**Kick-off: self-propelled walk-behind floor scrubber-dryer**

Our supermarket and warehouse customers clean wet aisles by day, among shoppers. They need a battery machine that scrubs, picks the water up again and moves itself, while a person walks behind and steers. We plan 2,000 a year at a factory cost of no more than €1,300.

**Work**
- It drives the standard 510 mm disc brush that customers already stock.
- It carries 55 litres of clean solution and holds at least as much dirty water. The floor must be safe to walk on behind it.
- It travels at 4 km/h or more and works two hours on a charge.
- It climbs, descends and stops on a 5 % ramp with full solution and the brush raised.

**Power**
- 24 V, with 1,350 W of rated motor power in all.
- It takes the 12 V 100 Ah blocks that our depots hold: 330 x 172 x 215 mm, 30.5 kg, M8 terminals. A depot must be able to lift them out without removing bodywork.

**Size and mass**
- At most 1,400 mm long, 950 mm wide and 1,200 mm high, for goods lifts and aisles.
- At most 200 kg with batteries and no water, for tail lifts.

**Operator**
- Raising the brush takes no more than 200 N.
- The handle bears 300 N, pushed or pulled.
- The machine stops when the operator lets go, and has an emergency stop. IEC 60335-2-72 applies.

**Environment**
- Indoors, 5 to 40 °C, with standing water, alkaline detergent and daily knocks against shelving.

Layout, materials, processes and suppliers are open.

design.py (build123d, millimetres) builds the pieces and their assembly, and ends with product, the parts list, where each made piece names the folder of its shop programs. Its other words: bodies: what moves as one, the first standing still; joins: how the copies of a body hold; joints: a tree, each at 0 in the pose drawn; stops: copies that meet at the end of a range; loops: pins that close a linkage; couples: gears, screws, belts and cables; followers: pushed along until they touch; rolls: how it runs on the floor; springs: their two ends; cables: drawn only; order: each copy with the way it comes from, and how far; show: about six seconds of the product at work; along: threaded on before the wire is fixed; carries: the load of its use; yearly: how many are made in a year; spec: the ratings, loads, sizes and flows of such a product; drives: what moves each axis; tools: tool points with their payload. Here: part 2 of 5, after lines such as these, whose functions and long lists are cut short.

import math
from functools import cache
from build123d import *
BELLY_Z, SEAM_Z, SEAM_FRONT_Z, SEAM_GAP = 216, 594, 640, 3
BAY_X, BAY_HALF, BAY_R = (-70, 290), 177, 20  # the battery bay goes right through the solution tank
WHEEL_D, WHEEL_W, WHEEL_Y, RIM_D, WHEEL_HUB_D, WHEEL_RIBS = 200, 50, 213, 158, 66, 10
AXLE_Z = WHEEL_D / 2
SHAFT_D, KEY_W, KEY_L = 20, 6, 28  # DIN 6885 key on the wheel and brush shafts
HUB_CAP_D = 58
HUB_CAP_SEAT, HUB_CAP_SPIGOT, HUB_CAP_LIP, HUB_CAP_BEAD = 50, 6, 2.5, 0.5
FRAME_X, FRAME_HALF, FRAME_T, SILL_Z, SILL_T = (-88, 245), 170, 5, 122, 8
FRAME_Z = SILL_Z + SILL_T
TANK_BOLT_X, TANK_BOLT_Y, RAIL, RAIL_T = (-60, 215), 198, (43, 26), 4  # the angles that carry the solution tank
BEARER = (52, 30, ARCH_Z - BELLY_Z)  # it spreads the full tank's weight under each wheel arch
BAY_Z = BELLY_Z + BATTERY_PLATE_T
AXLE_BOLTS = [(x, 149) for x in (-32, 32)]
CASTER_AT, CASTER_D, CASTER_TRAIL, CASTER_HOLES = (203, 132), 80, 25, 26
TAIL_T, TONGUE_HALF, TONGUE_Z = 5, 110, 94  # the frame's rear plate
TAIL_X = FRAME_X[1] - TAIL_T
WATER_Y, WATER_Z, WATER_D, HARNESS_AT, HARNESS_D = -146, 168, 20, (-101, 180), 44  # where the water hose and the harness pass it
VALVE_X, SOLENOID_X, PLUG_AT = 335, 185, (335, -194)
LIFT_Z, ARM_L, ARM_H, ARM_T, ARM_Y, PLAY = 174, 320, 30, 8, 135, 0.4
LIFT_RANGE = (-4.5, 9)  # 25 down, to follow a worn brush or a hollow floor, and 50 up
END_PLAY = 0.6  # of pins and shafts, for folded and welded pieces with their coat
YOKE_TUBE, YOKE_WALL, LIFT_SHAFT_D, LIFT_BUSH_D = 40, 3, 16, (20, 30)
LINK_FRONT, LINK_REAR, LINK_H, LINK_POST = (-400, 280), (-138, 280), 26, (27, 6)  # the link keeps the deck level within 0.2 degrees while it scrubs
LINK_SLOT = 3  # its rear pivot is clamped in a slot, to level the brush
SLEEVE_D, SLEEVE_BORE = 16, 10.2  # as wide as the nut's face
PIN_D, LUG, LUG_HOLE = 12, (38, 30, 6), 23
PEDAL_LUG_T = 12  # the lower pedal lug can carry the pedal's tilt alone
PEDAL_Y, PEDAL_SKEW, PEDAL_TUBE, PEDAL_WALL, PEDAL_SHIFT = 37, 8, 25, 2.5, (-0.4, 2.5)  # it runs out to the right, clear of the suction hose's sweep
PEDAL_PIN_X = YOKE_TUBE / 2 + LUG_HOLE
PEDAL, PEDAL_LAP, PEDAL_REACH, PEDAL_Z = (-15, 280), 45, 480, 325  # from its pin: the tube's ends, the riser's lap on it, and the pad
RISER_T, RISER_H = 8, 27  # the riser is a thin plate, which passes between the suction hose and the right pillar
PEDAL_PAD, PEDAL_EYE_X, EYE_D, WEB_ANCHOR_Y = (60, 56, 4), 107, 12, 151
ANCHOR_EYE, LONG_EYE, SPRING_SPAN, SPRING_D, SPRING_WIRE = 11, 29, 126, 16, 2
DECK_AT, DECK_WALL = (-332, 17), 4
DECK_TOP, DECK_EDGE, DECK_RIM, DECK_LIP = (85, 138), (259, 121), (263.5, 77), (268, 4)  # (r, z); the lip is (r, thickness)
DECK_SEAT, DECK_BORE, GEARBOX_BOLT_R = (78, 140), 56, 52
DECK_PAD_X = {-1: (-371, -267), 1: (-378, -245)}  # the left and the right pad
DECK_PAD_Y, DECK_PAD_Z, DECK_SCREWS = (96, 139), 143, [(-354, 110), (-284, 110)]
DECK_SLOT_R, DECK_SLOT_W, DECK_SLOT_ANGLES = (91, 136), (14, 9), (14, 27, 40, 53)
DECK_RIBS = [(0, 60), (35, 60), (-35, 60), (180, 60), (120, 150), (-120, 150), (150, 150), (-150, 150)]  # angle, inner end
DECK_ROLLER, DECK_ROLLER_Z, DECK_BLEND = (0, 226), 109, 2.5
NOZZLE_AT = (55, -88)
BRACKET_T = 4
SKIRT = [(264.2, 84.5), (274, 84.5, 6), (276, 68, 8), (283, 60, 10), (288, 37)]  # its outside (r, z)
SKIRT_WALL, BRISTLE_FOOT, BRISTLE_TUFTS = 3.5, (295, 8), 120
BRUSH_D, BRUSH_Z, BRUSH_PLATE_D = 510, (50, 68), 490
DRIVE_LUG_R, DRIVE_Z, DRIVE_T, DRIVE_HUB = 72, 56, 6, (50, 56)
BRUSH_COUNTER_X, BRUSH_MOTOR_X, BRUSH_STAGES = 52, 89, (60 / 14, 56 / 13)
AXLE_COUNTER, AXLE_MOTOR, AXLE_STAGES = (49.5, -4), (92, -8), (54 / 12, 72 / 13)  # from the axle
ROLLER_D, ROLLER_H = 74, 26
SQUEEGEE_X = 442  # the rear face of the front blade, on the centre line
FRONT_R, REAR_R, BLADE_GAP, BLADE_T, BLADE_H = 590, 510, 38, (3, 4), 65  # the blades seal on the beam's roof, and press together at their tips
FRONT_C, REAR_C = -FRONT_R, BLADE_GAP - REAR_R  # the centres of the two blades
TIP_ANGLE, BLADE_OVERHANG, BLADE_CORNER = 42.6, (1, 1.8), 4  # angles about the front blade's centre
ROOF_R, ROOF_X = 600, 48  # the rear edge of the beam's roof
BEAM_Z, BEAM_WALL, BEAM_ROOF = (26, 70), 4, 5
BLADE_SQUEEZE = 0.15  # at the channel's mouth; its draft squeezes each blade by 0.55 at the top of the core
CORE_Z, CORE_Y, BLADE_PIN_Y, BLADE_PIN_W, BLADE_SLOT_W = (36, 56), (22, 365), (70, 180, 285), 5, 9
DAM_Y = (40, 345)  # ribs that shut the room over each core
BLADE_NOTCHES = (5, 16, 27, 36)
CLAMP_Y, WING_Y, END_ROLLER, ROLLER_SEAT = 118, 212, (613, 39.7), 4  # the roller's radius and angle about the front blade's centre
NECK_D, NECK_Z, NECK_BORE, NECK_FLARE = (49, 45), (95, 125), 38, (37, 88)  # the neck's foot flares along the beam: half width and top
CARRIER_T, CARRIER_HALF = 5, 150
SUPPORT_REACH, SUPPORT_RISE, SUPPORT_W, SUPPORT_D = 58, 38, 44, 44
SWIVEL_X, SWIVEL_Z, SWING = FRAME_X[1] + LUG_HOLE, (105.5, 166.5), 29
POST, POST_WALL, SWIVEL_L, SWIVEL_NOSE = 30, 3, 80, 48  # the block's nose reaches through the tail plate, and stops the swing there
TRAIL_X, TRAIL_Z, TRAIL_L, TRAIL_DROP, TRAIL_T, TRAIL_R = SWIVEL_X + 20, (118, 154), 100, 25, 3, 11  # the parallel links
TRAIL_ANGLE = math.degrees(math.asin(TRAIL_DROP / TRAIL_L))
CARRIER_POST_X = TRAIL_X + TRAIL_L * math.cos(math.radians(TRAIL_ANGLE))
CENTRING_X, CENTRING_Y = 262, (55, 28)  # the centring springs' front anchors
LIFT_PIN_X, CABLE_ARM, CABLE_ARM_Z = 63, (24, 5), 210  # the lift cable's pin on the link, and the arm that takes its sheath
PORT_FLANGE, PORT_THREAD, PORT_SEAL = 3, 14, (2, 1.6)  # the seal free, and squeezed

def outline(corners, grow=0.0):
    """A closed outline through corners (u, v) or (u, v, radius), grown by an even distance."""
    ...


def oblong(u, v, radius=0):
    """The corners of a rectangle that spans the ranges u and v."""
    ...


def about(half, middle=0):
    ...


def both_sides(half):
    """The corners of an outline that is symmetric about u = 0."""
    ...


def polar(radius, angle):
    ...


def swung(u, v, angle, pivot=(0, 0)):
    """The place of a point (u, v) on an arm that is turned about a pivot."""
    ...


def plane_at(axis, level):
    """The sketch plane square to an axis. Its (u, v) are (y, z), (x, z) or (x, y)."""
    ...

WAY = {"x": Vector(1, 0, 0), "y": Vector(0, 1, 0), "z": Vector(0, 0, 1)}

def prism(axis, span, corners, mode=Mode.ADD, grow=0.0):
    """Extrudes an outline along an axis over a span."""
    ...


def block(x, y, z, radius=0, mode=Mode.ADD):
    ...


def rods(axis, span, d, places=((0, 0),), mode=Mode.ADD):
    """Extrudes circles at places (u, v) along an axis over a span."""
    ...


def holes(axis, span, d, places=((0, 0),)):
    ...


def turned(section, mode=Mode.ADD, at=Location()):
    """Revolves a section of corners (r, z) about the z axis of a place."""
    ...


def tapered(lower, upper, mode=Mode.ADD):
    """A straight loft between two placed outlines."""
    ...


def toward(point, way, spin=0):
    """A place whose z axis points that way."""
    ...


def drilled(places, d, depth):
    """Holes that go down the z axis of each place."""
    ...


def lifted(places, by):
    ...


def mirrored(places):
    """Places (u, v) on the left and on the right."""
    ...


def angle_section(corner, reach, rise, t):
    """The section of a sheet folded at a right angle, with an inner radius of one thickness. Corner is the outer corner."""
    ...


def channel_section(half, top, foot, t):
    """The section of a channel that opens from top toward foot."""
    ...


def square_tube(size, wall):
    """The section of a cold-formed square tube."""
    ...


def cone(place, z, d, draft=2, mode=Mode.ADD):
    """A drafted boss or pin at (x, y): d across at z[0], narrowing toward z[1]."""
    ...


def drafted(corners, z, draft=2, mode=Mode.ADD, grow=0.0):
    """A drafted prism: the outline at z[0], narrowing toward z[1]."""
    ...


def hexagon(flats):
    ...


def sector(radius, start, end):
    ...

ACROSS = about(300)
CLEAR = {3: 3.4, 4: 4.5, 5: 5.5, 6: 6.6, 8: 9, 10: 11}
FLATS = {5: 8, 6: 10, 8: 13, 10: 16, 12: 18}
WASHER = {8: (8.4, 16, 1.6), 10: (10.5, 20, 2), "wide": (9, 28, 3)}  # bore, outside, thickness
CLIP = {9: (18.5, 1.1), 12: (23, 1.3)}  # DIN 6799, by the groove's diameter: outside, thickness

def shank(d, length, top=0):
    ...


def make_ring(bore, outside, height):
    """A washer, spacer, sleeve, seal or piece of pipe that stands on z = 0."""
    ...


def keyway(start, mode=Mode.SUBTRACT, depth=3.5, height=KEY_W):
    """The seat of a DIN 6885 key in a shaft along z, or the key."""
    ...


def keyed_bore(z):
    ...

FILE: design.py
def make_cross_knob(d, height):
    """A four-armed knob with an M8 brass bush that is open at the top."""
    r, arm = d / 2, d / 16
    quarter = [(r, -arm, 2.5), (r, arm, 2.5), (1.6 * arm, 1.6 * arm, 6)]
    star = [(*swung(u, v, 90 * k), radius) for k in range(4) for u, v, radius in quarter]
    with BuildPart() as knob:
        prism("z", (0.48 * height, height), star)
        fillet(knob.edges().group_by(Axis.Z)[-1], 1.5)
        rods("z", (0, height - 0.5), 0.38 * d)
        holes("z", (0, height), 8)
        holes("z", (height - 4, height), 0.26 * d)
    return knob.part


ROLLER_TOP = ROLLER_H + 1


def make_roller():
    with BuildPart() as roller:
        turned([(7.05, 1), (ROLLER_D / 2, 1, 6), (ROLLER_D / 2, ROLLER_H, 6), (27.5, ROLLER_H), (27.5, ROLLER_H - 3), (7.05, ROLLER_H - 3)])
    return roller.part


def make_roller_hub():
    """The roller's fixed sleeve with its thread guard."""
    with BuildPart() as hub:
        turned([(4.15, 0), (10, 0), (10, 0.9), (7, 0.9), (7, ROLLER_H - 2.9), (27, ROLLER_H - 2.9), (27, ROLLER_H), (9, ROLLER_TOP), (4.15, ROLLER_TOP)])
    return hub.part


# ================================================================ Frame: a welded channel
WEB_Z, FLANGE_Y = BELLY_Z - FRAME_T, FRAME_HALF - FRAME_T
SILL_X, SILL_Y, SILL_WIDE = FRAME_X[0] + 40, 134, (165, 96)
CASTER_SCREW_AT = [(CASTER_AT[0] + u, CASTER_AT[1] + v) for u in about(CASTER_HOLES) for v in about(CASTER_HOLES)]
# The pedal's spring pulls it sideways into its notch, and adds a little to the brush's load.
PEDAL_AT = Pos(PEDAL_PIN_X, PEDAL_Y) * Rot(0, 0, PEDAL_SKEW)
EYE_HOLE = toward((PEDAL_EYE_X, PEDAL_TUBE / 2, LIFT_Z), "+y")  # in the pedal
PEDAL_EYE = PEDAL_AT * EYE_HOLE
PEDAL_HOOK = (PEDAL_EYE * Pos(0, 0, EYE_D / 2)).position
WEB_ANCHOR_X = PEDAL_HOOK.X - math.sqrt((SPRING_SPAN + 1) ** 2 - (WEB_ANCHOR_Y - PEDAL_HOOK.Y) ** 2 - (WEB_Z - ANCHOR_EYE - LIFT_Z) ** 2)
WEB_ANCHOR = toward((WEB_ANCHOR_X, WEB_ANCHOR_Y, WEB_Z), "-z")
FOOT_Z = (SWIVEL_Z[0] - 0.5 - LUG[2], SWIVEL_Z[0] - 0.5)
FOOT_ANCHORS = [toward((CENTRING_X, y, FOOT_Z[0]), "-z") for y in about(CENTRING_Y[0])]
SOLENOID_SCREWS = [toward((SOLENOID_X + x, -FRAME_HALF, WATER_Z), "-y") for x in (-12, 12)]
PIN_HOLE = PIN_D + 0.3
TOOL_HOLES, TOOL_HOLE_D = [(PEDAL_PIN_X, PEDAL_Y)], 26
RAIL_HALF = (TANK_BOLT_X[1] - TANK_BOLT_X[0]) / 2
RAILS = [Pos(sum(TANK_BOLT_X) / 2, side * FRAME_HALF, BELLY_Z) * Rot(0, 0, turn) for side, turn in ((-1, 180), (1, 0))]
BRACKET_Y = ARM_Y - PLAY  # the outer face of deck brackets and link post


def make_frame_channel():
    with BuildPart() as channel:
        prism("x", FRAME_X, channel_section(FRAME_HALF, BELLY_Z, FRAME_Z, FRAME_T))
        prism("y", ACROSS, [(FRAME_X[0], FRAME_Z), (SILL_X, FRAME_Z), (FRAME_X[0], FRAME_Z + SILL_X - FRAME_X[0])], Mode.SUBTRACT)
        holes("y", ACROSS, LIFT_SHAFT_D + 0.3, [(0, LIFT_Z)])
        holes("z", (WEB_Z, BELLY_Z), TOOL_HOLE_D, TOOL_HOLES)
        drilled([WEB_ANCHOR], 5, FRAME_T)
        drilled(SOLENOID_SCREWS, CLEAR[4], FRAME_T)
    return channel.part


def make_tank_rail():
    x, (width, height) = about(RAIL_HALF + BEARER[0] / 2), RAIL
    with BuildPart() as rail:
        prism("x", x, angle_section((0, 0), width, -height, RAIL_T))
        block(x, (-10, width), (-height, 0), 6, Mode.INTERSECT)
        holes("z", (-RAIL_T, 0), CLEAR[8], [(u, TANK_BOLT_Y - FRAME_HALF) for u in about(RAIL_HALF)])
    return rail.part


def make_tank_bearer():
    length, width, height = BEARER
    with BuildPart() as bearer:
        block(about(length / 2), about(width / 2), (0, height))
        holes("z", (0, height), CLEAR[8])
    return bearer.part


def make_battery_plate():
    """It lies in the foot of the bay, and guides the solution tank on to its rails."""
    z = (BELLY_Z, BAY_Z)
    with BuildPart() as plate:
        prism("z", z, oblong(BAY_X, about(BAY_HALF), BAY_R), grow=-3)
        holes("z", z, TOOL_HOLE_D, TOOL_HOLES)
        holes("z", z, TOOL_HOLE_D - 2, [(SWIVEL_X, 0)])
    return plate.part


def make_sill():
    """The right sill; the left one is the same piece turned over."""
    z, (x, y) = about(SILL_T / 2), SILL_WIDE
    with BuildPart() as sill:
        prism("z", z, [(SILL_X, SILL_Y, 4), (x - 30, SILL_Y, 20), (x, y, 10), (TAIL_X, y), (TAIL_X, FRAME_HALF + 4), (SILL_X, FRAME_HALF + 4, 4)])
        holes("z", z, 8, AXLE_BOLTS)
        holes("z", z, 6, CASTER_SCREW_AT)
    return sill.part


def pedal_flank(side, shift, reach):
    """Where the pedal's left or right flank lies across the machine, at a distance from the lift shaft."""
    angle = math.radians(PEDAL_SKEW + shift)
    return PEDAL_Y + (reach - PEDAL_PIN_X) * math.tan(angle) + side * PEDAL_TUBE / 2 / math.cos(angle)


def make_tail_plate():
    """It closes the channel. The pedal runs in its slot, and drops into the notch at the foot. The sides of its window stop the swivel block."""
    x, half, rise = (TAIL_X, FRAME_X[1]), PEDAL_TUBE / 2, lambda at, angle: LIFT_Z - at * math.tan(math.radians(angle))
    slant = half / math.cos(math.radians(LIFT_RANGE[1]))
    top, notch, foot = rise(x[1], LIFT_RANGE[0]) + half / math.cos(math.radians(LIFT_RANGE[0])) + 0.05, rise(x[0], LIFT_RANGE[1]) + slant + 0.5, rise(x[1], LIFT_RANGE[1]) - slant - 0.5
    left, far = pedal_flank(-1, PEDAL_SHIFT[0], x[0]) - 0.3, pedal_flank(1, PEDAL_SHIFT[1], math.hypot(x[1], foot - LIFT_Z)) + 0.3
    right = [(pedal_flank(1, 0, math.hypot(x[1], z - LIFT_Z)) + 0.05, z) for z in (notch, LIFT_Z, top)]  # the spring holds the pedal against this side
    window = (SWIVEL_X - x[0]) * math.tan(math.radians(SWING)) + POST / 2 / math.cos(math.radians(SWING))
    with BuildPart() as plate:
        prism("x", x, both_sides([(TONGUE_HALF, TONGUE_Z, 8), (TONGUE_HALF, FRAME_Z), (FLANGE_Y, FRAME_Z), (FLANGE_Y, WEB_Z, FRAME_T + 1)]))
        prism("x", x, [(left, foot), (far, foot), (far, notch), *right, (left, top)], Mode.SUBTRACT)
        prism("x", x, oblong(about(window), (FOOT_Z[1], SWIVEL_Z[1] + 0.5)), Mode.SUBTRACT)
        holes("x", x, WATER_D, [(WATER_Y, WATER_Z)])
        holes("x", x, HARNESS_D, [HARNESS_AT])
    return plate.part


def make_lug(t=LUG[2]):
    """A pin's lug, which stands out along x from its foot."""
    length, width, _ = LUG
    with BuildPart() as lug:
        prism("z", (0, t), [(0, -width / 2), (length, -width / 2, 14), (length, width / 2, 14), (0, width / 2)])
        holes("z", (0, t), PIN_HOLE, [(LUG_HOLE, 0)])
    return lug.part


def make_swivel_foot():
    x, wide = FRAME_X[1], CENTRING_Y[0] + 13
    half = [(wide, x), (wide, CENTRING_X + 13, 10), (LUG[1] / 2, x + LUG[0], 14)]
    with BuildPart() as foot:
        prism("z", FOOT_Z, [(u, v, *r) for v, u, *r in both_sides(half)])
        holes("z", FOOT_Z, PIN_HOLE, [(SWIVEL_X, 0)])
        drilled(FOOT_ANCHORS, 8, LUG[2])
    return foot.part


def make_link_post():
    (x, z), y, low = LINK_REAR, (BRACKET_Y - LINK_POST[1], BRACKET_Y), WEB_Z - LINK_POST[0]
    with BuildPart() as post:
        prism("y", y, [(-32, WEB_Z), (-32, low, 3), (x - 16, low, 40), (x - 16, z + 16, 14), (x + 16, z + 16, 14), (x + 16, WEB_Z + 10, 8), (FRAME_X[0] - 8, WEB_Z, 8)])
        prism("y", y, oblong(about((CLEAR[10] + LINK_SLOT) / 2, x), about(CLEAR[10] / 2, z), CLEAR[10] / 2), Mode.SUBTRACT)
    return post.part


# ================================================================ Transaxle, bought as one unit, with its origin in the middle of the axle
AXLE = Pos(0, 0, AXLE_Z)
AXLE_CASE, AXLE_CASE_Y, AXLE_TUBE_D, AXLE_HALF = [(-46, -47, 44), (137, -54, 44), (137, 38, 44), (-46, 47.5, 44)], (86, 132), 44, 206
AXLE_PAD_Z = (10, SILL_Z - AXLE_Z)
AXLE_SCREWS = [toward((x, y, AXLE_Z + AXLE_PAD_Z[0]), "-z") for x, y in mirrored(AXLE_BOLTS)]
AXLE_BEARINGS = [toward((0, side * (AXLE_HALF - 20), AXLE_Z), way) for side, way in ((-1, "-y"), (1, "+y"))]
TRACTION = AXLE * toward((AXLE_MOTOR[0], AXLE_CASE_Y[0], AXLE_MOTOR[1]), "-y")  # the motor's flange
TRACTION_D, TRACTION_L, BRUSH_MOTOR_D, BRUSH_MOTOR_L = 90, 165, 108, 160
WHEELS = [toward((0, side * WHEEL_Y, AXLE_Z), way) for side, way in ((-1, "-y"), (1, "+y"))]
WHEEL_HUB_Z, WHEEL_KEY_Z, WHEEL_SEAT_Z = (4, 38), 7, 46


def gear_pair(distance, ratio):
    """The diameters of pinion and wheel, drawn without teeth."""
    return 2 * distance / (1 + ratio) - 0.2, 2 * distance * ratio / (1 + ratio) - 0.2


AXLE_FINAL = gear_pair(math.hypot(*AXLE_COUNTER), AXLE_STAGES[0])
AXLE_FIRST = gear_pair(math.dist(AXLE_COUNTER, AXLE_MOTOR), AXLE_STAGES[1])


def make_transaxle_case():
    (near, far), wall = AXLE_CASE_Y, 4
    with BuildPart() as case:
        prism("y", AXLE_CASE_Y, AXLE_CASE)
        rods("y", about(AXLE_HALF), AXLE_TUBE_D)
        for side in (-1, 1):
            rods("y", (side * (AXLE_HALF - 26), side * AXLE_HALF), 55)
            block(about(AXLE_BOLTS[1][0] + 12), about(13, side * AXLE_BOLTS[1][1]), AXLE_PAD_Z, 4)
            holes("y", (side * (AXLE_HALF - 20), side * AXLE_HALF), 47)
        holes("z", AXLE_PAD_Z, CLEAR[8], mirrored(AXLE_BOLTS))
        prism("y", (near + wall, far - wall), AXLE_CASE, Mode.SUBTRACT, -wall)
        holes("y", about(AXLE_HALF), 34)
        holes("y", (near + 1, far - 1), 10.05, [AXLE_COUNTER])
        holes("y", (near, near + wall), 20, [AXLE_MOTOR])
    return case.part


def make_motor_stator(d, length):
    """The can, magnets and end bells of a permanent-magnet motor whose flange is z = 0."""
    r, bell = d / 2, 26
    outside = [(10, 0), (r, 0), (r, 18), (r - 1.5, 18), (r - 1.5, length - bell), (r, length - bell), (r, length, 4), (7, length)]
    inside = [(7, length - 3), (16, length - 3), (16, length - 13), (r - 6, length - 13), (r - 6, length - 45), (r - 13, length - 45), (r - 13, 28), (r - 6, 28), (r - 6, 13), (16, 13), (16, 3), (10, 3)]
    with BuildPart() as stator:
        turned(outside + inside)
        rods("x", (r - 4, r + 8), 18, [(0, length - bell / 2)])  # the leads leave here
    return stator.part


def make_motor_rotor(d, length, pinion, pinion_z, tail=0):
    """Shaft, armature, commutator and pinion."""
    r = d / 2 - 13.6
    with BuildPart() as rotor:
        rods("z", (pinion_z[1], length - 3.5 + tail), 12)
        turned([(0, 18), (r - 6, 18, 4), (r - 6, 30), (r, 30), (r, length - 47), (r - 6, length - 47), (r - 6, length - 37, 4), (15, length - 37), (15, length - 16), (0, length - 16)])
        rods("z", pinion_z, pinion)
    return rotor.part


def motor_bearings(flange, length):
    return lifted([flange], 3) + lifted([flange], length - 13)


BRAKE_L, BRAKE_RELEASE = 34, 25
BRAKE_END = TRACTION * Pos(0, 0, TRACTION_L + BRAKE_L)


def make_traction_brake():
    with BuildPart() as brake:
        turned([(6.5, 0), (37, 0), (37, BRAKE_L, 3), (4.05, BRAKE_L), (4.05, BRAKE_L - 6), (6.5, BRAKE_L - 6)])
    return brake.part


def make_brake_lever():
    """Lifted, it holds the spring brake off, so that the machine can be pushed without power. It is reached behind the left wheel."""
    with BuildPart() as lever:
        prism("z", (0.1, 5), [(-10, -10, 9), (12, -10, 20), (54, -5, 4), (54, 5, 4), (12, 10, 20), (-10, 10, 9)])
        turned([(0, 1), (4, 1), (4, -6.1), (6, -6.1), (6, -8), (0, -8)])
    return lever.part


def make_axle_counter_gear():
    near, far = AXLE_CASE_Y
    with BuildPart() as gear:
        rods("y", (near + 1.2, far - 1.2), 10)
        rods("y", (near + 7, near + 19), AXLE_FIRST[1])
        rods("y", (near + 19, far - 6), AXLE_FINAL[0])
    return gear.part


def make_half_shaft(length, differential=False):
    """In its wheel's place. The right one carries the final gear with the differential."""
    end, gear = WHEEL_HUB_Z[1] - 1, AXLE_CASE_Y[1] - WHEEL_Y
    with BuildPart() as shaft:
        turned([(0, -length), (SHAFT_D / 2, -length), (SHAFT_D / 2, -6.8), (14, -6.8), (14, WHEEL_HUB_Z[0]), (SHAFT_D / 2, WHEEL_HUB_Z[0]), (SHAFT_D / 2, end - 1), (SHAFT_D / 2 - 1, end), (4, end), (4, end - 22), (0, end - 22)])
        keyway(WHEEL_KEY_Z)
        if differential:
            rods("z", (gear - 23, gear - 7), AXLE_FINAL[1])
            rods("z", (gear - 40, gear - 23), 26)
            holes("z", (gear - 40, -length), SHAFT_D + 0.1)
    return shaft.part


# ================================================================ Wheels and casters
def make_wheel_core():
    rim, hub, (inner, outer) = RIM_D / 2, WHEEL_HUB_D / 2, WHEEL_HUB_Z
    with BuildPart() as core:
        turned([(0, inner), (hub - 8, inner), (hub - 6, 18), (rim - 9, 18), (rim - 5, 1), (rim, 1), (rim, WHEEL_W - 1), (rim - 5, WHEEL_W - 1), (rim - 6, WHEEL_W - 5), (rim - 10, 24), (hub + 2, 24), (hub, WHEEL_SEAT_Z), (HUB_CAP_SEAT / 2, WHEEL_SEAT_Z), (HUB_CAP_SEAT / 2, outer), (0, outer)])
        holes("z", (outer, WHEEL_SEAT_Z - HUB_CAP_LIP), HUB_CAP_SEAT + 2)  # the cap's bead snaps in here
        for k in range(WHEEL_RIBS):
            angle = 360 / WHEEL_RIBS * k
            extrude(Rot(0, 0, angle) * (plane_at("y", -1.75) * outline([(hub - 7, 6), (rim - 4, 6), (rim - 4, WHEEL_W - 6), (hub - 3, WHEEL_SEAT_Z - 1)])), 3.5, dir=polar(1, angle + 90))
            if k % 2:
                revolve(Rot(0, 0, angle) * (Plane.XZ * outline(oblong((hub - 2, rim - 4), (22, WHEEL_W - 9)))), Axis.Z, 360 / WHEEL_RIBS)
        keyed_bore(WHEEL_HUB_Z)
    return core.part


def make_tyre():
    with BuildPart() as tyre:
        turned([(RIM_D / 2, 0), (WHEEL_D / 2, 0, 5), (WHEEL_D / 2, WHEEL_W, 5), (RIM_D / 2, WHEEL_W)])
    return tyre.part


def make_hub_cap():
    r, seat, wall = HUB_CAP_D / 2, HUB_CAP_SEAT / 2, 2
    bead = [(seat - 0.1, 0), (seat - 0.1, 0.1 - HUB_CAP_LIP), (seat + HUB_CAP_BEAD, -HUB_CAP_LIP - 0.7), (seat - 0.3, -HUB_CAP_SPIGOT)]
    with BuildPart() as cap:
        turned([(0, 6), (r / 2, 5.6, 60), (r - 0.2, 3.6, 2), (r, 0), *bead, (seat - wall + 0.2, -HUB_CAP_SPIGOT), (seat - wall, 2.1, 1), (r / 2, 3.6, 60), (0, 4)])
    return cap.part


CASTERS = [Pos(x, y) for x, y in mirrored([CASTER_AT])]
CASTER_SCREWS = [toward((x, y, SILL_Z - 4), "-z") for x, y in mirrored(CASTER_SCREW_AT)]
CASTER_AXLE = (CASTER_TRAIL, CASTER_D / 2)


def make_caster_plate():
    with BuildPart() as plate:
        block(about(35), about(35), (SILL_Z - 4, SILL_Z), 6)
        turned([(0, SILL_Z - 4), (27, SILL_Z - 4), (27, SILL_Z - 13, 4), (7, SILL_Z - 13), (7, SILL_Z - 20.2), (12, SILL_Z - 20.2), (12, SILL_Z - 23), (0, SILL_Z - 23)])
        holes("z", (SILL_Z - 4, SILL_Z), CLEAR[6], [(x - CASTER_AT[0], y - CASTER_AT[1]) for x, y in CASTER_SCREW_AT])
    return plate.part


def make_caster_fork():
    top, (x, z) = SILL_Z - 13.1, CASTER_AXLE
    with BuildPart() as fork:
        turned([(0, top), (29, top, 4), (29, top - 7), (0, top - 7)])
        holes("z", (top - 7, top), 14.1)
        for side in (-1, 1):
            prism("y", (side * 16, side * 19), [(-21, top - 6), (21, top - 6), (x + 13, z + 22, 20), (x + 13, z - 13, 11), (x - 11, z - 13, 11), (-21, top - 26, 20)])
            prism("y", (side * 19, side * 21), [(x + u, z + v) for u, v in hexagon(13)])
        rods("y", about(17), 10, [CASTER_AXLE])
    return fork.part


def make_small_wheel(d, width, bore):
    with BuildPart() as wheel:
        r, half = d / 2, width / 2
        side = [(bore / 2 + 0.05, half), (0.3 * r + 2, half), (0.3 * r + 4, half - 3), (0.7 * r - 2, half - 3), (0.7 * r, half - 1), (r, half - 1, 0.12 * r)]
        turned(side + [(c[0], -c[1], *c[2:]) for c in reversed(side)])
    return wheel.part


# ================================================================ Deck lift: the yoke and the pedal turn about the lift shaft
LIFT = Pos(0, 0, LIFT_Z)
YOKE_HUB_R, BUSH_FLANGE = 32, FLANGE_Y - ARM_Y - ARM_T - END_PLAY
LIFT_BUSHES = [toward((0, side * ARM_Y, LIFT_Z), way) for side, way in ((-1, "-y"), (1, "+y"))]
SHAFT_GROOVE = FRAME_HALF + END_PLAY
PEDAL_LUGS = [Pos(YOKE_TUBE / 2, PEDAL_Y, z) for z in (LIFT_Z - PEDAL_TUBE / 2 - PLAY - PEDAL_LUG_T, LIFT_Z + PEDAL_TUBE / 2 + PLAY)]
PEDAL_PIN, PEDAL_GRIP = PEDAL_LUGS[1] * Pos(LUG_HOLE, 0, LUG[2]), PEDAL_TUBE + PEDAL_LUG_T + LUG[2] + 3 * PLAY
SLEEVE_L = ARM_T + 2 * PLAY
# The sleeves of the four bolted pivots: left arm, right arm, front and rear end of the link.
PIVOTS = [toward((-ARM_L, -BRACKET_Y, LIFT_Z), "-y"), *(toward((x, BRACKET_Y, z), "+y") for x, z in ((-ARM_L, LIFT_Z), LINK_FRONT, LINK_REAR))]


def make_lift_arm():
    half = [(-ARM_L - ARM_H / 2, ARM_H / 2, 14), (-75, ARM_H / 2, 80), (-YOKE_HUB_R + 4, YOKE_HUB_R, 20), (YOKE_HUB_R, YOKE_HUB_R, 22)]
    with BuildPart() as arm:
        prism("y", (0, ARM_T), half + [(x, -z, r) for x, z, r in reversed(half)])
        holes("y", (0, ARM_T), LIFT_BUSH_D[0])
        holes("y", (0, ARM_T), SLEEVE_D + 0.1, [(-ARM_L, 0)])
    return arm.part


def make_yoke_tube():
    with BuildPart() as tube:
        extrude(plane_at("y", -ARM_Y) * square_tube(YOKE_TUBE, YOKE_WALL), 2 * ARM_Y, dir=WAY["y"])
    return tube.part


def lift_bush_section():
    bore, (seat, flange) = LIFT_SHAFT_D / 2 + 0.1, (d / 2 for d in LIFT_BUSH_D)
    return [(bore, 0), (seat - 0.5, 0), (seat + 0.04, 0.5), (seat + 0.04, ARM_T), (flange, ARM_T), (flange, ARM_T + BUSH_FLANGE), (bore, ARM_T + BUSH_FLANGE)]


def make_lift_bush():
    with BuildPart() as bush:
        turned(lift_bush_section())
    return bush.part


LIFT_SHAFT_HALF, SHAFT_GROOVE_W = SHAFT_GROOVE + 5, CLIP[12][1] + 0.05


def make_lift_shaft():
    r, end = LIFT_SHAFT_D / 2, LIFT_SHAFT_HALF
    half = [(r, SHAFT_GROOVE), (6, SHAFT_GROOVE), (6, SHAFT_GROOVE + SHAFT_GROOVE_W), (r, SHAFT_GROOVE + SHAFT_GROOVE_W), (r, end - 1), (r - 1, end), (0, end)]
    with BuildPart() as shaft:
        turned(half + [(u, -v) for u, v in reversed(half)])
    return shaft.part


def make_pivot_sleeve():
    return make_ring(SLEEVE_BORE, SLEEVE_D, SLEEVE_L)


LINK_L = math.dist(LINK_FRONT, LINK_REAR)
LINK = Pos(LINK_FRONT[0], ARM_Y, LINK_FRONT[1]) * Rot(0, -math.degrees(math.asin((LINK_REAR[1] - LINK_FRONT[1]) / LINK_L)), 0)


def make_level_link():
    with BuildPart() as link:
        prism("y", (0, ARM_T), oblong((-LINK_H / 2, LINK_L + LINK_H / 2), about(LINK_H / 2), 12))
        holes("y", (0, ARM_T), SLEEVE_D + 0.1, [(0, 0), (LINK_L, 0)])
    return link.part


def make_pedal_tube():
    with BuildPart() as tube:
        extrude(plane_at("x", PEDAL[0]) * Pos(0, LIFT_Z) * square_tube(PEDAL_TUBE, PEDAL_WALL), PEDAL[1] - PEDAL[0], dir=WAY["x"])
        holes("z", about(PEDAL_TUBE, LIFT_Z), PIN_D + 0.1)
        drilled([EYE_HOLE], CLEAR[5], PEDAL_TUBE)
    return tube.part


def make_pedal_riser():
    (low, high), end, start = about(PEDAL_TUBE / 2, LIFT_Z), PEDAL[1], PEDAL[1] - PEDAL_LAP
    under = [(start, low, 3), (end + 30, low, 25), (end + 85, PEDAL_Z - RISER_H, 25), (PEDAL_REACH, PEDAL_Z - RISER_H / 2, 5)]
    with BuildPart() as riser:
        prism("y", (PEDAL_TUBE / 2, PEDAL_TUBE / 2 + RISER_T), [*under, (PEDAL_REACH, PEDAL_Z), (end + 62, PEDAL_Z, 25), (end + 9, high, 12), (start, high, 3)])
    return riser.part


def make_pedal_pad():
    length, width, t = PEDAL_PAD
    with BuildPart() as pad:
        block(about(length / 2), about(width / 2), (0, t), 10)
        holes("z", (0, t), 7, mirrored([(x, 17) for x in (-16, 0, 16)]))  # for grip
    return pad.part


# ================================================================ Brush head. Its origin lies on the floor under the brush's axis.
HEAD = Pos(*DECK_AT)
SEAT_Z, SEAT_T = DECK_SEAT[1], 5
on_deck = lambda x, y: (x - DECK_AT[0], y - DECK_AT[1])
GEARBOX_BOLTS = [polar(GEARBOX_BOLT_R, 45 + 90 * k) for k in range(4)]
PAD_HOLES = [on_deck(x, y) for x, y in mirrored(DECK_SCREWS)]
ROLLER_RECESS_R, NOZZLE_Z, BOSS_DEPTH = 44, 141, 15
DECK_TAPS = [(Pos(*place, DECK_PAD_Z), 8, None) for place in PAD_HOLES] + [(Pos(*DECK_ROLLER, DECK_ROLLER_Z), 8, None), (Pos(*NOZZLE_AT, NOZZLE_Z), 12, 1.5)]


@cache
def deck_body(wall=0):
    """The deck's outside, or with a wall the hollow under it."""
    (rim, foot), (lip, lip_t) = DECK_RIM, DECK_LIP
    top = SEAT_Z - (SEAT_T if wall else 0)
    edge = [(rim - 0.4 - wall, foot + lip_t)] + ([(rim - wall, foot - 1)] if wall else [(lip - 0.2, foot + lip_t), (lip, foot)])
    with BuildPart() as body:
        turned([(0, top), (DECK_SEAT[0], top), (DECK_TOP[0], DECK_TOP[1] - wall), (DECK_EDGE[0] - wall, DECK_EDGE[1] - wall, 6 - wall), *edge, (0, edge[-1][1])])
        for side in (-1, 1):
            pad = oblong([x - DECK_AT[0] for x in DECK_PAD_X[side]], sorted(side * y - DECK_AT[1] for y in DECK_PAD_Y), 5.5)
            drafted(pad, (DECK_PAD_Z - wall, DECK_EDGE[1] - wall), -10, grow=-wall)
        x, y = DECK_ROLLER
        recess = [(x + u, v, r) for u, v, r in both_sides([(ROLLER_RECESS_R, y - ROLLER_RECESS_R, ROLLER_RECESS_R - 1), (ROLLER_RECESS_R + 6, y + 70, 1)])]
        drafted(recess, (DECK_ROLLER_Z - wall, DECK_PAD_Z), -5, Mode.SUBTRACT, wall)
        if not wall:
            fillet(body.edges(Select.NEW), DECK_BLEND)
    return body.part


def deck_slot(grow):
    """A keyhole slot along x, wider at its inner end."""
    (inner, outer), (eye, width) = DECK_SLOT_R, DECK_SLOT_W
    half = [(inner, eye / 2, eye / 2 - 1.5), (inner + eye, eye / 2, 4), (inner + eye + 4, width / 2, 4), (outer, width / 2, width / 2 - 0.5)]
    return outline(half + [(x, -y, r) for x, y, r in reversed(half)], grow)


def make_deck():
    with BuildPart() as deck:
        with BuildPart():
            for angle, start in DECK_RIBS:
                low = [(start, SEAT_Z - 17), (DECK_RIM[0] - 3, DECK_EDGE[1] - 17)]
                sides = [Rot(0, 0, angle) * Face(Wire.make_polygon([(r, side * half, z + rise) for r, z in low for side in ((-1, 1) if r == start else (1, -1))])) for half, rise in ((1.2, 0), (2.1, 24))]
                tapered(*sides)
            add(deck_body(), mode=Mode.INTERSECT)
        with BuildPart():
            add(deck_body())
            add(deck_body(DECK_WALL), mode=Mode.SUBTRACT)
        for place, d, _ in DECK_TAPS:
            x, y, z = place.position
            waist = z - (7 if d == 12 else 2)  # within the wall
            for end in (z, z - BOSS_DEPTH):
                cone((x, y), (waist, end), d + 9, 3)
            holes("z", (z - BOSS_DEPTH, z), d, [(x, y)])
        holes("z", (SEAT_Z - SEAT_T, SEAT_Z), DECK_BORE)
        holes("z", (SEAT_Z - SEAT_T, SEAT_Z), CLEAR[8], GEARBOX_BOLTS)
        for angle in [180 + side * a for side in (-1, 1) for a in DECK_SLOT_ANGLES]:
            tapered(*(Pos(0, 0, z) * Rot(0, 0, angle) * deck_slot(grow) for z, grow in ((SEAT_Z - 14, -0.5), (SEAT_Z, 0.3))), Mode.SUBTRACT)
    return deck.part


def skirt_inside():
    """The skirt's inner face, from its foot to the flange that rests on the deck's lip."""
    ledge = DECK_RIM[1] + DECK_LIP[1]
    (_, _), (shoulder, _, _), (knee_r, knee_z, _), (hip_r, hip_z, _), (foot_r, foot_z) = SKIRT
    return [(foot_r - SKIRT_WALL, foot_z), (hip_r - SKIRT_WALL, hip_z - 1, 9), (knee_r - SKIRT_WALL, knee_z - 1, 15), (shoulder - SKIRT_WALL + 0.7, ledge, 2), (SKIRT[0][0] + 0.2, ledge)]


def make_skirt():
    with BuildPart() as skirt:
        turned(SKIRT + skirt_inside())
    return skirt.part


def make_skirt_bristles():
    """A strip of tufts, rolled to a ring; its back lies in the skirt's foot."""
    (r, z), (hip_r, hip_z, _) = skirt_inside()[:2]
    back, (toe, floor) = (r + (hip_r - r) / 2, (z + hip_z) / 2), BRISTLE_FOOT
    with BuildPart() as ring:
        turned([back, (r, z), (SKIRT[-1][0] + 0.5, z), (toe, floor), (toe - 10, floor), (r - 4, z), (back[0] - 4, back[1])])
        gap = outline([(r - 6, 0.2), (r - 6, -0.2), (toe + 2, -1.2), (toe + 2, 1.2)])
        extrude([Rot(0, 0, 360 / BRISTLE_TUFTS * (k + 0.5)) * gap for k in range(BRISTLE_TUFTS)], z - 1, dir=WAY["z"], mode=Mode.SUBTRACT)
    return ring.part

def make_deck_bracket(side):
    """The right one reaches up and forward to the levelling link."""
    (front, rear), x, (nose, high), shoulder = (DECK_PAD_X[side][0] + 3, DECK_PAD_X[side][1] - 3), -ARM_L, LINK_FRONT, DECK_PAD_Z + 22
    left = [(front, shoulder, 4), (x - 13, LIFT_Z + 17, 14), (x + 13, LIFT_Z + 17, 14)]
    right = [(front, high - 50, 20), (nose - 16, high - 12, 14), (nose - 16, high + 16, 14), (nose + 24, high + 16, 20), (x + 16, LIFT_Z + 40, 20), (x + 16, LIFT_Z + 16, 20)]
    with BuildPart() as bracket:
        prism("x", (nose - 20, rear), angle_section((side * BRACKET_Y, DECK_PAD_Z), -side * (BRACKET_Y - DECK_PAD_Y[0] - 2), high + 20 - DECK_PAD_Z, BRACKET_T))
        prism("y", ACROSS, [(front, 100), *(right if side > 0 else left), (rear, shoulder, 4), (rear, 100)], Mode.INTERSECT)
        holes("y", ACROSS, CLEAR[10], [(x, LIFT_Z), LINK_FRONT])
        holes("z", (DECK_PAD_Z, DECK_PAD_Z + BRACKET_T), CLEAR[8], mirrored(DECK_SCREWS))
    return bracket.part


# The gearmotor is bought as one unit
GEAR_Z, GEAR_HALF, GEAR_CORNER, GEAR_SEAM_Z, GEAR_COVER_Z = (185, 225), 62, 12, 183, 210
GEAR_BOSS, GEAR_RIBS = (44, 12), (90, 135, 180, 225, 270)
BRUSH_MOTOR = HEAD * Pos(BRUSH_MOTOR_X, 0, GEAR_Z[1])
BRUSH_FINAL, BRUSH_FIRST = gear_pair(BRUSH_COUNTER_X, BRUSH_STAGES[0]), gear_pair(BRUSH_MOTOR_X - BRUSH_COUNTER_X, BRUSH_STAGES[1])
HUB_Z = (DRIVE_Z + DRIVE_T, DRIVE_Z + DRIVE_T + DRIVE_HUB[1])
BRUSH_KEY_Z = HUB_Z[0] + 20


def make_gearbox_case():
    """A round neck on a flange, under a square case with ribbed corners. Its cover has a ribbed boss and the motor's seat."""
    (low, high), half, cut, (boss_d, boss_h) = GEAR_Z, GEAR_HALF, GEAR_HALF - GEAR_CORNER, GEAR_BOSS
    plan = [(u, v, r) for v, u, r in both_sides([(cut, -half, 3), (half, -cut, 3), (half, BRUSH_MOTOR_X + 56, 54)])]
    seat = oblong((16, BRUSH_MOTOR_X + 56), about(56), 54)
    with BuildPart() as case:
        turned([(0, SEAT_Z - SEAT_T), (DECK_BORE / 2 - 0.05, SEAT_Z - SEAT_T), (DECK_BORE / 2 - 0.05, SEAT_Z), (72, SEAT_Z), (72, SEAT_Z + 6), (61, SEAT_Z + 6), (60, low), (0, low)])
        block((-86, -60), about(13), (SEAT_Z, SEAT_Z + 6), 10)
        for angle in range(45, 360, 90):
            radial_bar(0, (50, 66), angle, 40, (low - 26, low - 10), Mode.ADD)
            radial_bar(0, (50, 78), angle, 6, (low - 26, low - 10), Mode.ADD)
        prism("z", (low - 10, GEAR_SEAM_Z), plan)
        prism("z", (GEAR_SEAM_Z, GEAR_SEAM_Z + 1), plan, grow=-1)
        prism("z", (GEAR_SEAM_Z + 1, GEAR_COVER_Z), plan)
        prism("z", (GEAR_COVER_Z, high), seat)
        cone((0, 0), (GEAR_COVER_Z, GEAR_COVER_Z + boss_h), boss_d)
        for angle in GEAR_RIBS:
            extrude(Rot(0, 0, angle) * (plane_at("y", -2) * outline([(10, GEAR_COVER_Z), (half - 4, GEAR_COVER_Z), (10, GEAR_COVER_Z + boss_h)])), 4, dir=polar(1, angle + 90))
        for y in about(cut):  # the heads of the cover's screws
            cone((-cut, y), (GEAR_COVER_Z, GEAR_COVER_Z + 3), 9, 10)
        prism("z", (low + 4, GEAR_COVER_Z - 4), plan, Mode.SUBTRACT, -6)
        prism("z", (low + 4, high - 4), seat, Mode.SUBTRACT, -4)
        turned([(0, SEAT_Z - SEAT_T), (23.5, SEAT_Z - SEAT_T), (23.5, SEAT_Z + 17), (20, SEAT_Z + 17), (20, low - 14), (23.5, low - 14), (23.5, low + 4), (0, low + 4)], Mode.SUBTRACT)
        holes("z", (SEAT_Z, SEAT_Z + 19), 8, GEARBOX_BOLTS)
        holes("z", (low + 1, high - 1), 10.05, [(BRUSH_COUNTER_X, 0)])
        holes("z", (high - 4, high), 20, [(BRUSH_MOTOR_X, 0)])
    return case.part


def make_brush_counter_gear():
    low, high = GEAR_Z
    with BuildPart() as gear:
        rods("z", (low + 1.2, high - 1.2), 10)
        rods("z", (low + 5, low + 22), BRUSH_FINAL[0])
        rods("z", (low + 22, high - 6), BRUSH_FIRST[1])
    return gear.part


def make_brush_shaft():
    r, end, low = SHAFT_D / 2, HUB_Z[0] + 1, GEAR_Z[0]
    with BuildPart() as shaft:
        turned([(0, end + 22), (4, end + 22), (4, end), (r - 1, end), (r, end + 1), (r, HUB_Z[1]), (14, HUB_Z[1]), (14, SEAT_Z - SEAT_T - 0.2), (r, SEAT_Z - SEAT_T - 0.2), (r, low + 0.1), (14, low + 0.1), (14, low + 6), (0, low + 6)])
        rods("z", (low + 6, low + 20), BRUSH_FINAL[1])
        keyway(BRUSH_KEY_Z)
    return shaft.part


def make_drive_boss():
    with BuildPart() as boss:
        rods("z", (0, DRIVE_HUB[1]), DRIVE_HUB[0])
        chamfer(boss.edges().group_by(Axis.Z)[-1], 1)
        keyed_bore((0, DRIVE_HUB[1]))
    return boss.part


STAR_R, STAR_LUG, BAYONET_TURN = 52, (DRIVE_LUG_R + 10, 12), 35


def make_drive_star():
    """Three lugs that twist into the brush."""
    reach, half = STAR_LUG
    arm = [(reach, -half, 4), (reach, half, 4), (STAR_R - 6, half, 6), (*polar(STAR_R + 6, 60), 40), (*swung(STAR_R - 6, -half, 120), 6)]
    with BuildPart() as star:
        prism("z", (0, DRIVE_T), [(*swung(u, v, 120 * k), r) for k in range(3) for u, v, r in arm])
        holes("z", (0, DRIVE_T), 34)
    return star.part


def make_brush_plate():
    """The brush turns anticlockwise from above, which drives each lug to the shut end of its pocket, behind a detent."""
    (low, high), (reach, half) = BRUSH_Z, STAR_LUG
    lug = math.degrees(math.asin((half + 0.2) / (STAR_R + 6)))
    with BuildPart() as plate:
        turned([(STAR_R + 6, low), (BRUSH_PLATE_D / 2, low), (BRUSH_PLATE_D / 2, high - 4, 3), (125, high - 2), (118, high - 9), (97, high - 9), (94, high), (STAR_R + 6, high)])
        for k in range(3):
            prism("z", (DRIVE_Z - 0.1, HUB_Z[0] + 0.1), sector(reach + 6, 120 * k - BAYONET_TURN - lug, 120 * k + lug), Mode.SUBTRACT)
            prism("z", (DRIVE_Z, high), sector(reach + 6, 120 * k - BAYONET_TURN - lug, 120 * k - BAYONET_TURN + lug), Mode.SUBTRACT)
            cone(swung(DRIVE_LUG_R, -half - 2.2, 120 * k), (HUB_Z[0] + 0.1, HUB_Z[0] - 0.4), 4, 60)
        holes("z", BRUSH_Z, 10, [polar(107, 45 * k) for k in range(8)])  # the solution runs through these
    return plate.part


def make_brush_bristles():
    with BuildPart() as bristles:
        turned([(125, BRUSH_Z[0]), (BRUSH_PLATE_D / 2 - 4, BRUSH_Z[0]), (BRUSH_D / 2, 0), (130, 0)])
    return bristles.part


def make_hose_elbow():
    """An M12 x 1.5 swivel elbow with a hose tail along x."""
    with BuildPart() as elbow:
        prism("z", (0, 5), hexagon(17))
        rods("z", (-PORT_THREAD, 21), 12)
        rods("x", (0, 26), 10, [(0, 14)])
        holes("z", (-PORT_THREAD, 17), 7)
        holes("x", (0, 26), 7, [(0, 14)])
    return elbow.part


# ================================================================ Squeegee. Its origin lies on the floor behind the middle of the front blade.
SQUEEGEE = Pos(SQUEEGEE_X, 0)
BEAM_TOP, BEAM_DRAFT = BEAM_Z[1], 1.2
NECK_X = BLADE_GAP / 2
arc_x = lambda centre, radius, y: centre + math.sqrt(radius**2 - y**2)


def beam_middle(y):
    """The point midway between the blades."""
    return (arc_x(FRONT_C, FRONT_R, y) + arc_x(REAR_C, REAR_R, y)) / 2, y


def crescent(front, rear, z, lean=0.0, mode=Mode.ADD, centre=REAR_C):
    """The room between two radii about the blades' centres, at z[0]; both faces lean in by so much at z[1]."""
    with BuildPart() as room:
        turned([(0, z[0]), (rear, z[0]), (rear - lean, z[1]), (0, z[1])], at=Pos(centre, 0))
        turned([(0, z[0]), (front, z[0]), (front + lean, z[1]), (0, z[1])], Mode.SUBTRACT, Pos(FRONT_C, 0))
        block((-200, 100), about(450), z, mode=Mode.INTERSECT)
    add(room.part, mode=mode)


def wedge(angle):
    """The plan between the two ends, which point at the front blade's centre."""
    x, y = polar(FRONT_R + 100, angle)
    return [(FRONT_C + x / 2, -y / 2), (FRONT_C + x, -y), (150, -y), (150, y), (FRONT_C + x, y), (FRONT_C + x / 2, y / 2)]


CLAMP_AT, WING_AT = (mirrored([beam_middle(y)]) for y in (CLAMP_Y, WING_Y))
ROLLER_AT = mirrored([swung(END_ROLLER[0], 0, END_ROLLER[1], (FRONT_C, 0))])
ROLLER_BOSS_Z, ROOF_Z = BEAM_TOP + ROLLER_SEAT - BOSS_DEPTH, BEAM_TOP - BEAM_ROOF
CHANNEL = (FRONT_R - BLADE_T[0], REAR_R + BLADE_T[1])
BEAM_SLIM = (BEAM_TOP - BEAM_Z[0]) * math.tan(math.radians(BEAM_DRAFT))


def funnel(z, foot, top):
    """The neck's flare, from an ellipse with these half axes up to a circle."""
    return tapered(Pos(NECK_X, 0, z[0]) * Face(Wire.make_ellipse(*foot)), Pos(NECK_X, 0, z[1]) * Face(Wire.make_circle(top)))


@cache
def beam_hollow():
    """The channel under the beam, and the neck's bore."""
    r, (wide, top) = NECK_BORE / 2, NECK_FLARE
    with BuildPart() as hollow_part:
        crescent(CHANNEL[0] + BLADE_SQUEEZE, CHANNEL[1] - BLADE_SQUEEZE, (BEAM_Z[0], ROOF_Z), BEAM_SLIM * 0.8)
        funnel((ROOF_Z, top), (r + 1.8, wide - BEAM_WALL), r + 1.3)
        turned([(0, top), (r + 1.3, top), (r + 0.4, NECK_Z[0] - 2), (r - 0.4, NECK_Z[1]), (0, NECK_Z[1])], at=Pos(NECK_X, 0))
    return hollow_part.part


@cache
def beam_relief():
    """The room behind the channel's rear wall, under the roof and between the end walls."""
    wall = CHANNEL[1] + BEAM_WALL
    with BuildPart() as relief:
        drafted(wedge(TIP_ANGLE), (BEAM_Z[0], ROOF_Z), BEAM_DRAFT, grow=-BEAM_WALL)
        turned([(0, BEAM_Z[0]), (wall - 0.6 * BEAM_SLIM, BEAM_Z[0]), (wall + 0.2 * BEAM_SLIM, ROOF_Z), (0, ROOF_Z)], Mode.SUBTRACT, Pos(REAR_C, 0))
    return relief.part


def make_squeegee_beam():
    (base, spigot), (wide, top) = (d / 2 for d in NECK_D), NECK_FLARE
    with BuildPart() as beam:
        crescent(CHANNEL[0] - BEAM_WALL - BEAM_SLIM / 2, ROOF_R, BEAM_Z, BEAM_SLIM, centre=ROOF_X - ROOF_R)
        drafted(wedge(TIP_ANGLE), BEAM_Z, BEAM_DRAFT, Mode.INTERSECT)
        chamfer([edge for edge in beam.edges().group_by(Axis.Z)[-1] if edge.length > 100], 1.5)
        funnel((BEAM_TOP, top), (base - 0.7, wide), base - 1.2)
        turned([(0, top), (base - 1.2, top), (base - 1.4, NECK_Z[0]), (spigot + 0.3, NECK_Z[0]), (spigot - 0.3, NECK_Z[1]), (0, NECK_Z[1])], at=Pos(NECK_X, 0))
        for place in ROLLER_AT:
            cone(place, (BEAM_TOP, BEAM_TOP + ROLLER_SEAT), 19, 5)
        add([beam_hollow(), beam_relief()], mode=Mode.SUBTRACT)
        with BuildPart():
            for y in [side * y for side in (-1, 1) for y in DAM_Y]:
                drafted(oblong((-200, 100), about(BEAM_WALL / 2, y)), (ROOF_Z, CORE_Z[1]))
            crescent(FRONT_R, REAR_R, (ROOF_Z, CORE_Z[1]), 0.3, Mode.INTERSECT)
        for place in CLAMP_AT + WING_AT:
            cone(place, (ROOF_Z, CORE_Z[1]), 19, 2)
            cone(place, (CORE_Z[1], BEAM_TOP), CLEAR[8] + 0.8, 1.5, Mode.SUBTRACT)
        for place in ROLLER_AT:
            cone(place, (ROOF_Z, ROLLER_BOSS_Z), 17, 3)
        holes("z", (ROLLER_BOSS_Z, BEAM_TOP + ROLLER_SEAT), 8, ROLLER_AT)
    return beam.part


def radial_bar(centre, radii, angle, width, z, mode):
    extrude(Pos(centre, 0, z[0]) * Rot(0, 0, angle) * outline(oblong(radii, about(width / 2))), z[1] - z[0], dir=WAY["z"], mode=mode)


def pin_angles(radius):
    return [math.degrees(math.asin(y / radius)) for y in BLADE_PIN_Y]


def make_blade_core():
    """The right half of the bar that holds the blades on its pins; the left half is the same piece turned over."""
    z = about((CORE_Z[1] - CORE_Z[0]) / 2)
    with BuildPart() as core:
        crescent(FRONT_R, REAR_R, z)
        block((-200, 100), CORE_Y, z, mode=Mode.INTERSECT)
        for angle in pin_angles(FRONT_R):
            radial_bar(FRONT_C, (FRONT_R - BLADE_T[0] + 0.8, FRONT_R + 1), angle, BLADE_PIN_W, z, Mode.ADD)
        for angle in pin_angles(REAR_R):
            radial_bar(REAR_C, (REAR_R - 1, REAR_R + BLADE_T[1] - 0.8), angle, BLADE_PIN_W, z, Mode.ADD)
        holes("z", z, 8, [CLAMP_AT[1], WING_AT[1]])
    return core.part


def blade_data(rear):
    """Centre, radii and half angle of a blade."""
    tip = FRONT_R * math.sin(math.radians(TIP_ANGLE + BLADE_OVERHANG[rear]))
    centre, face, radii = (REAR_C, REAR_R, (REAR_R, CHANNEL[1])) if rear else (FRONT_C, FRONT_R, (CHANNEL[0], FRONT_R))
    return centre, radii, math.degrees(math.asin(tip / face)), pin_angles(face)


NOTCH = (6, 9)  # the front blade lets the water in


def make_blade(rear):
    centre, radii, half, pins = blade_data(rear)
    with BuildPart() as blade:
        revolve(Pos(centre, 0) * Rot(0, 0, -half) * (Plane.XZ * outline(oblong(radii, (0, BLADE_H)))), Axis((centre, 0, 0), (0, 0, 1)), 2 * half)
        for side in (-1, 1):
            for angle in pins:
                radial_bar(centre, about(10, radii[0]), side * angle, BLADE_SLOT_W, CORE_Z, Mode.SUBTRACT)
            for angle in () if rear else BLADE_NOTCHES:
                radial_bar(centre, about(10, radii[0]), side * angle, NOTCH[0], (0, NOTCH[1]), Mode.SUBTRACT)
        if not rear:
            chamfer([edge for edge in blade.edges().filter_by(GeomType.LINE) if abs(edge.center().Y) > radii[0] * math.sin(math.radians(half)) and edge.length < BLADE_H / 2], BLADE_CORNER)
    return blade.part


SUPPORT_ANGLE = math.degrees(math.asin(WING_Y / REAR_R))
SUPPORTS = [SQUEEGEE * Pos(x, y, BEAM_TOP) * Rot(0, 0, math.copysign(SUPPORT_ANGLE, y)) for x, y in WING_AT]
SUPPORT_STEMS = [Pos((place * Pos(SUPPORT_REACH, 0, -BEAM_TOP)).position) for place in SUPPORTS]
SUPPORT_TOP = BEAM_TOP + SUPPORT_RISE + BRACKET_T


def make_support_bracket():
    t, riser, rise, end = BRACKET_T, 33, SUPPORT_RISE, SUPPORT_REACH + 18
    with BuildPart() as bracket:
        prism("y", about(SUPPORT_W / 2), [(-16, 0), (riser + t, 0, 2 * t), (riser + t, rise, t), (end, rise), (end, rise + t), (riser, rise + t, 2 * t), (riser, t, t), (-16, t)])
        block((-16, end), about(SUPPORT_W / 2), (0, rise + t), 8, Mode.INTERSECT)
        holes("z", (0, rise + t), CLEAR[8], [(0, 0), (SUPPORT_REACH, 0)])
    return bracket.part


def make_support_fork():
    """The threaded stem sets how far the blades bend."""
    crown_z = SUPPORT_D + 4
    with BuildPart() as fork:
        prism("x", about(10), channel_section(13, crown_z + 3, SUPPORT_D / 2 - 8, 3))
        rods("y", about(11), 6, [(0, SUPPORT_D / 2)])
        rods("z", (crown_z + 3, SUPPORT_TOP + 15), 8)
        turned([(0, BEAM_TOP + 10), (14, BEAM_TOP + 10), (14, BEAM_TOP + 15, 2), (0, BEAM_TOP + 15)])  # thumb wheel
    return fork.part


CARRIER_TOP = BEAM_TOP + CARRIER_T
CENTRING_REACH = math.sqrt(SPRING_SPAN**2 - (CENTRING_Y[0] - CENTRING_Y[1]) ** 2 - (FOOT_Z[0] - LONG_EYE - BEAM_TOP + ANCHOR_EYE) ** 2)
CARRIER_ANCHORS = [toward((CENTRING_X + CENTRING_REACH, y, BEAM_TOP), "-z") for y in about(CENTRING_Y[1])]  # under the carrier, clear of the pedal


def make_carrier():
    """Its notches open to the rear, so that the beam pulls out when it strikes something. Its nose is slim, to swing past the latched pedal."""
    z, nose, (x, y), neck, flare = (BEAM_TOP, CARRIER_TOP), CARRIER_POST_X - SQUEEGEE_X - 21, CLAMP_AT[1], NECK_D[0] / 2 + 1, NECK_FLARE[0] + 2
    rear = [(0, NECK_X - neck), (flare, NECK_X - neck, neck), (flare, BLADE_GAP + 4, 4), (y - 4.5, x + 22, 4), (y - 4.5, x - 4.5, 4.4), (y + 4.5, x - 4.5, 4.4), (y + 4.5, x + 20, 4), (CARRIER_HALF, x + 14, 8)]
    front = [(CARRIER_HALF, x - 36, 14), (CENTRING_Y[1] + 12, x - 42, 16), (CENTRING_Y[1] + 8, nose + 14, 8), (POST / 2 + 5, nose, 6)]
    with BuildPart() as carrier:
        prism("z", z, [(u, v, *r) for v, u, *r in both_sides(rear + front)])
        drilled([SQUEEGEE.inverse() * place for place in CARRIER_ANCHORS], 5, CARRIER_T)
    return carrier.part


POST_PIN_Z = [z - TRAIL_DROP - CARRIER_TOP for z in TRAIL_Z]
POST_H = POST_PIN_Z[1] + 14


TRAIL_BORES = (8.1, PIN_D + 0.1)  # for the tie rod's bolts and the link's pins


def make_carrier_post():
    with BuildPart() as post:
        extrude(square_tube(POST, POST_WALL), POST_H, dir=WAY["z"])
        for z, d in zip(POST_PIN_Z, TRAIL_BORES):
            holes("y", about(POST), d, [(0, z)])
    return post.part


def make_swivel_block():
    with BuildPart() as swivel:
        block((-SWIVEL_NOSE, SWIVEL_L - SWIVEL_NOSE), about(POST / 2), SWIVEL_Z)
        holes("z", SWIVEL_Z, PIN_D + 0.1)
        for z, d in zip(TRAIL_Z, TRAIL_BORES):
            holes("y", about(POST), d, [(TRAIL_X - SWIVEL_X, z)])
    return swivel.part


TRAIL_HALF = POST / 2 + 0.4 + TRAIL_T
TRAIL_LINK = Pos(TRAIL_X, 0, TRAIL_Z[1]) * Rot(0, TRAIL_ANGLE, 0)
TRAIL_HOLES = [(x, 0) for x in (0, TRAIL_L, LIFT_PIN_X)]
TRAIL_PINS = [toward((TRAIL_LINK * Pos(x, -TRAIL_HALF)).position, "-y") for x, _ in TRAIL_HOLES]
TRAIL_GRIP, SWIVEL_GRIP = 2 * TRAIL_HALF + END_PLAY, SWIVEL_Z[1] - SWIVEL_Z[0] + 2 * LUG[2] + 1 + END_PLAY
SWIVEL_PIN = Pos(SWIVEL_X, 0, SWIVEL_Z[1] + 0.5 + LUG[2])


def make_trailing_link():
    """The lift cable comes down through the slot in its web, to an eye on the middle pin."""
    r, top, web = TRAIL_R, TRAIL_R + 2 * TRAIL_T + 1, (23, TRAIL_L - 23)
    with BuildPart() as link:
        prism("x", (-r, TRAIL_L + r), channel_section(TRAIL_HALF, top, -r, TRAIL_T))
        prism("y", ACROSS, [(-r, -r, r - 1), (TRAIL_L + r, -r, r - 1), (TRAIL_L + r, r, r - 1), (web[1], r), (web[1], top), (web[0], top), (web[0], r), (-r, r, r - 1)], Mode.INTERSECT)
        holes("y", ACROSS, TRAIL_BORES[1], TRAIL_HOLES)
        block((LIFT_PIN_X - 15, LIFT_PIN_X + 9), about(4), (top - TRAIL_T, top), 3, Mode.SUBTRACT)
    return link.part


# The lower link is a turnbuckle between two M8 rod ends (ISO 12240-4 K), which sets the pitch of the blades
ROD_END, ROD_BALL = (24, 9, 36), (16, 12)  # head, width and length; ball and its width
TIE_Y = -POST / 2 - WASHER[8][2] - ROD_BALL[1] / 2
TIE_ROD = Pos(TRAIL_X, TIE_Y, TRAIL_Z[0]) * Rot(0, TRAIL_ANGLE, 0)
TIE_BALLS = [toward((TIE_ROD * Pos(x, 0)).position, "-y") for x in (0, TRAIL_L)]


def make_tie_rod():
    """With its left and right hand threads and its two lock nuts."""
    head, width, length = ROD_END
    with BuildPart() as rod:
        rods("x", (0, TRAIL_L), 8)
        prism("x", about(4, TRAIL_L / 2), hexagon(FLATS[8]))
        for end, side in ((0, 1), (TRAIL_L, -1)):
            rods("y", about(width / 2), head, [(end, 0)])
            rods("x", (end + side * 10, end + side * length), 12.5)
            prism("x", (end + side * length, end + side * (length + 4)), hexagon(FLATS[8]))
            add(Pos(end, 0) * Solid.make_sphere(ROD_BALL[0] / 2 + 0.03), mode=Mode.SUBTRACT)
    return rod.part


def make_rod_ball():
    d, width = ROD_BALL
    with BuildPart() as ball:
        Sphere(d / 2)
        rods("z", about(width / 2), 2 * d, mode=Mode.INTERSECT)
        holes("z", about(width), 8.05)
    return ball.part


# The lift cable's sheath ends on an arm of the swivel block, so that the swing doesn't draw on the cable
SHEATH_FOOT = Pos(TRAIL_X + LIFT_PIN_X - 1, 0, CABLE_ARM_Z)
ADJUSTER = (-13, 12, 26)  # from the face that it stands on: its tip, and the foot and mouth of its cup


def make_cable_arm():
    (width, t), leg, x = CABLE_ARM, TRAIL_X + 2, SHEATH_FOOT.position.X
    with BuildPart() as arm:
        prism("y", about(width / 2), angle_section((leg, CABLE_ARM_Z), x + width / 2 - leg, SWIVEL_Z[1] - CABLE_ARM_Z, t))
        block((leg - width, x + width / 2), about(width / 2), (SWIVEL_Z[1], CABLE_ARM_Z), 6, Mode.INTERSECT)
        drilled([SHEATH_FOOT], CLEAR[6], t)
    return arm.part


def make_adjuster():
    tip, foot, mouth = ADJUSTER
    with BuildPart() as adjuster:
        shank(6, -tip, foot)
        prism("z", (foot, mouth), hexagon(8))
        holes("z", (tip, foot + 3), 2.6)
        holes("z", (foot + 3, mouth), 5.2)
    return adjuster.part


CUFF_GRIP, CUFF_L, CUFF_STRETCH = 28, 60, 0.06


def make_cuff(bore):
    """A hose's rubber end: it grips a spigot that ends at z = 0, and the hose leaves along z."""
    r = bore / 2
    tight = r * (1 - CUFF_STRETCH)
    with BuildPart() as cuff:
        turned([(tight, 2 - CUFF_GRIP), (r, -CUFF_GRIP), (r + 6, -CUFF_GRIP), (r + 6, -CUFF_GRIP + 8), (r + 4, -CUFF_GRIP + 10), (r + 4, CUFF_L - CUFF_GRIP), (r - 3, CUFF_L - CUFF_GRIP), (r - 3, 0), (tight, 0)])
    return cuff.part
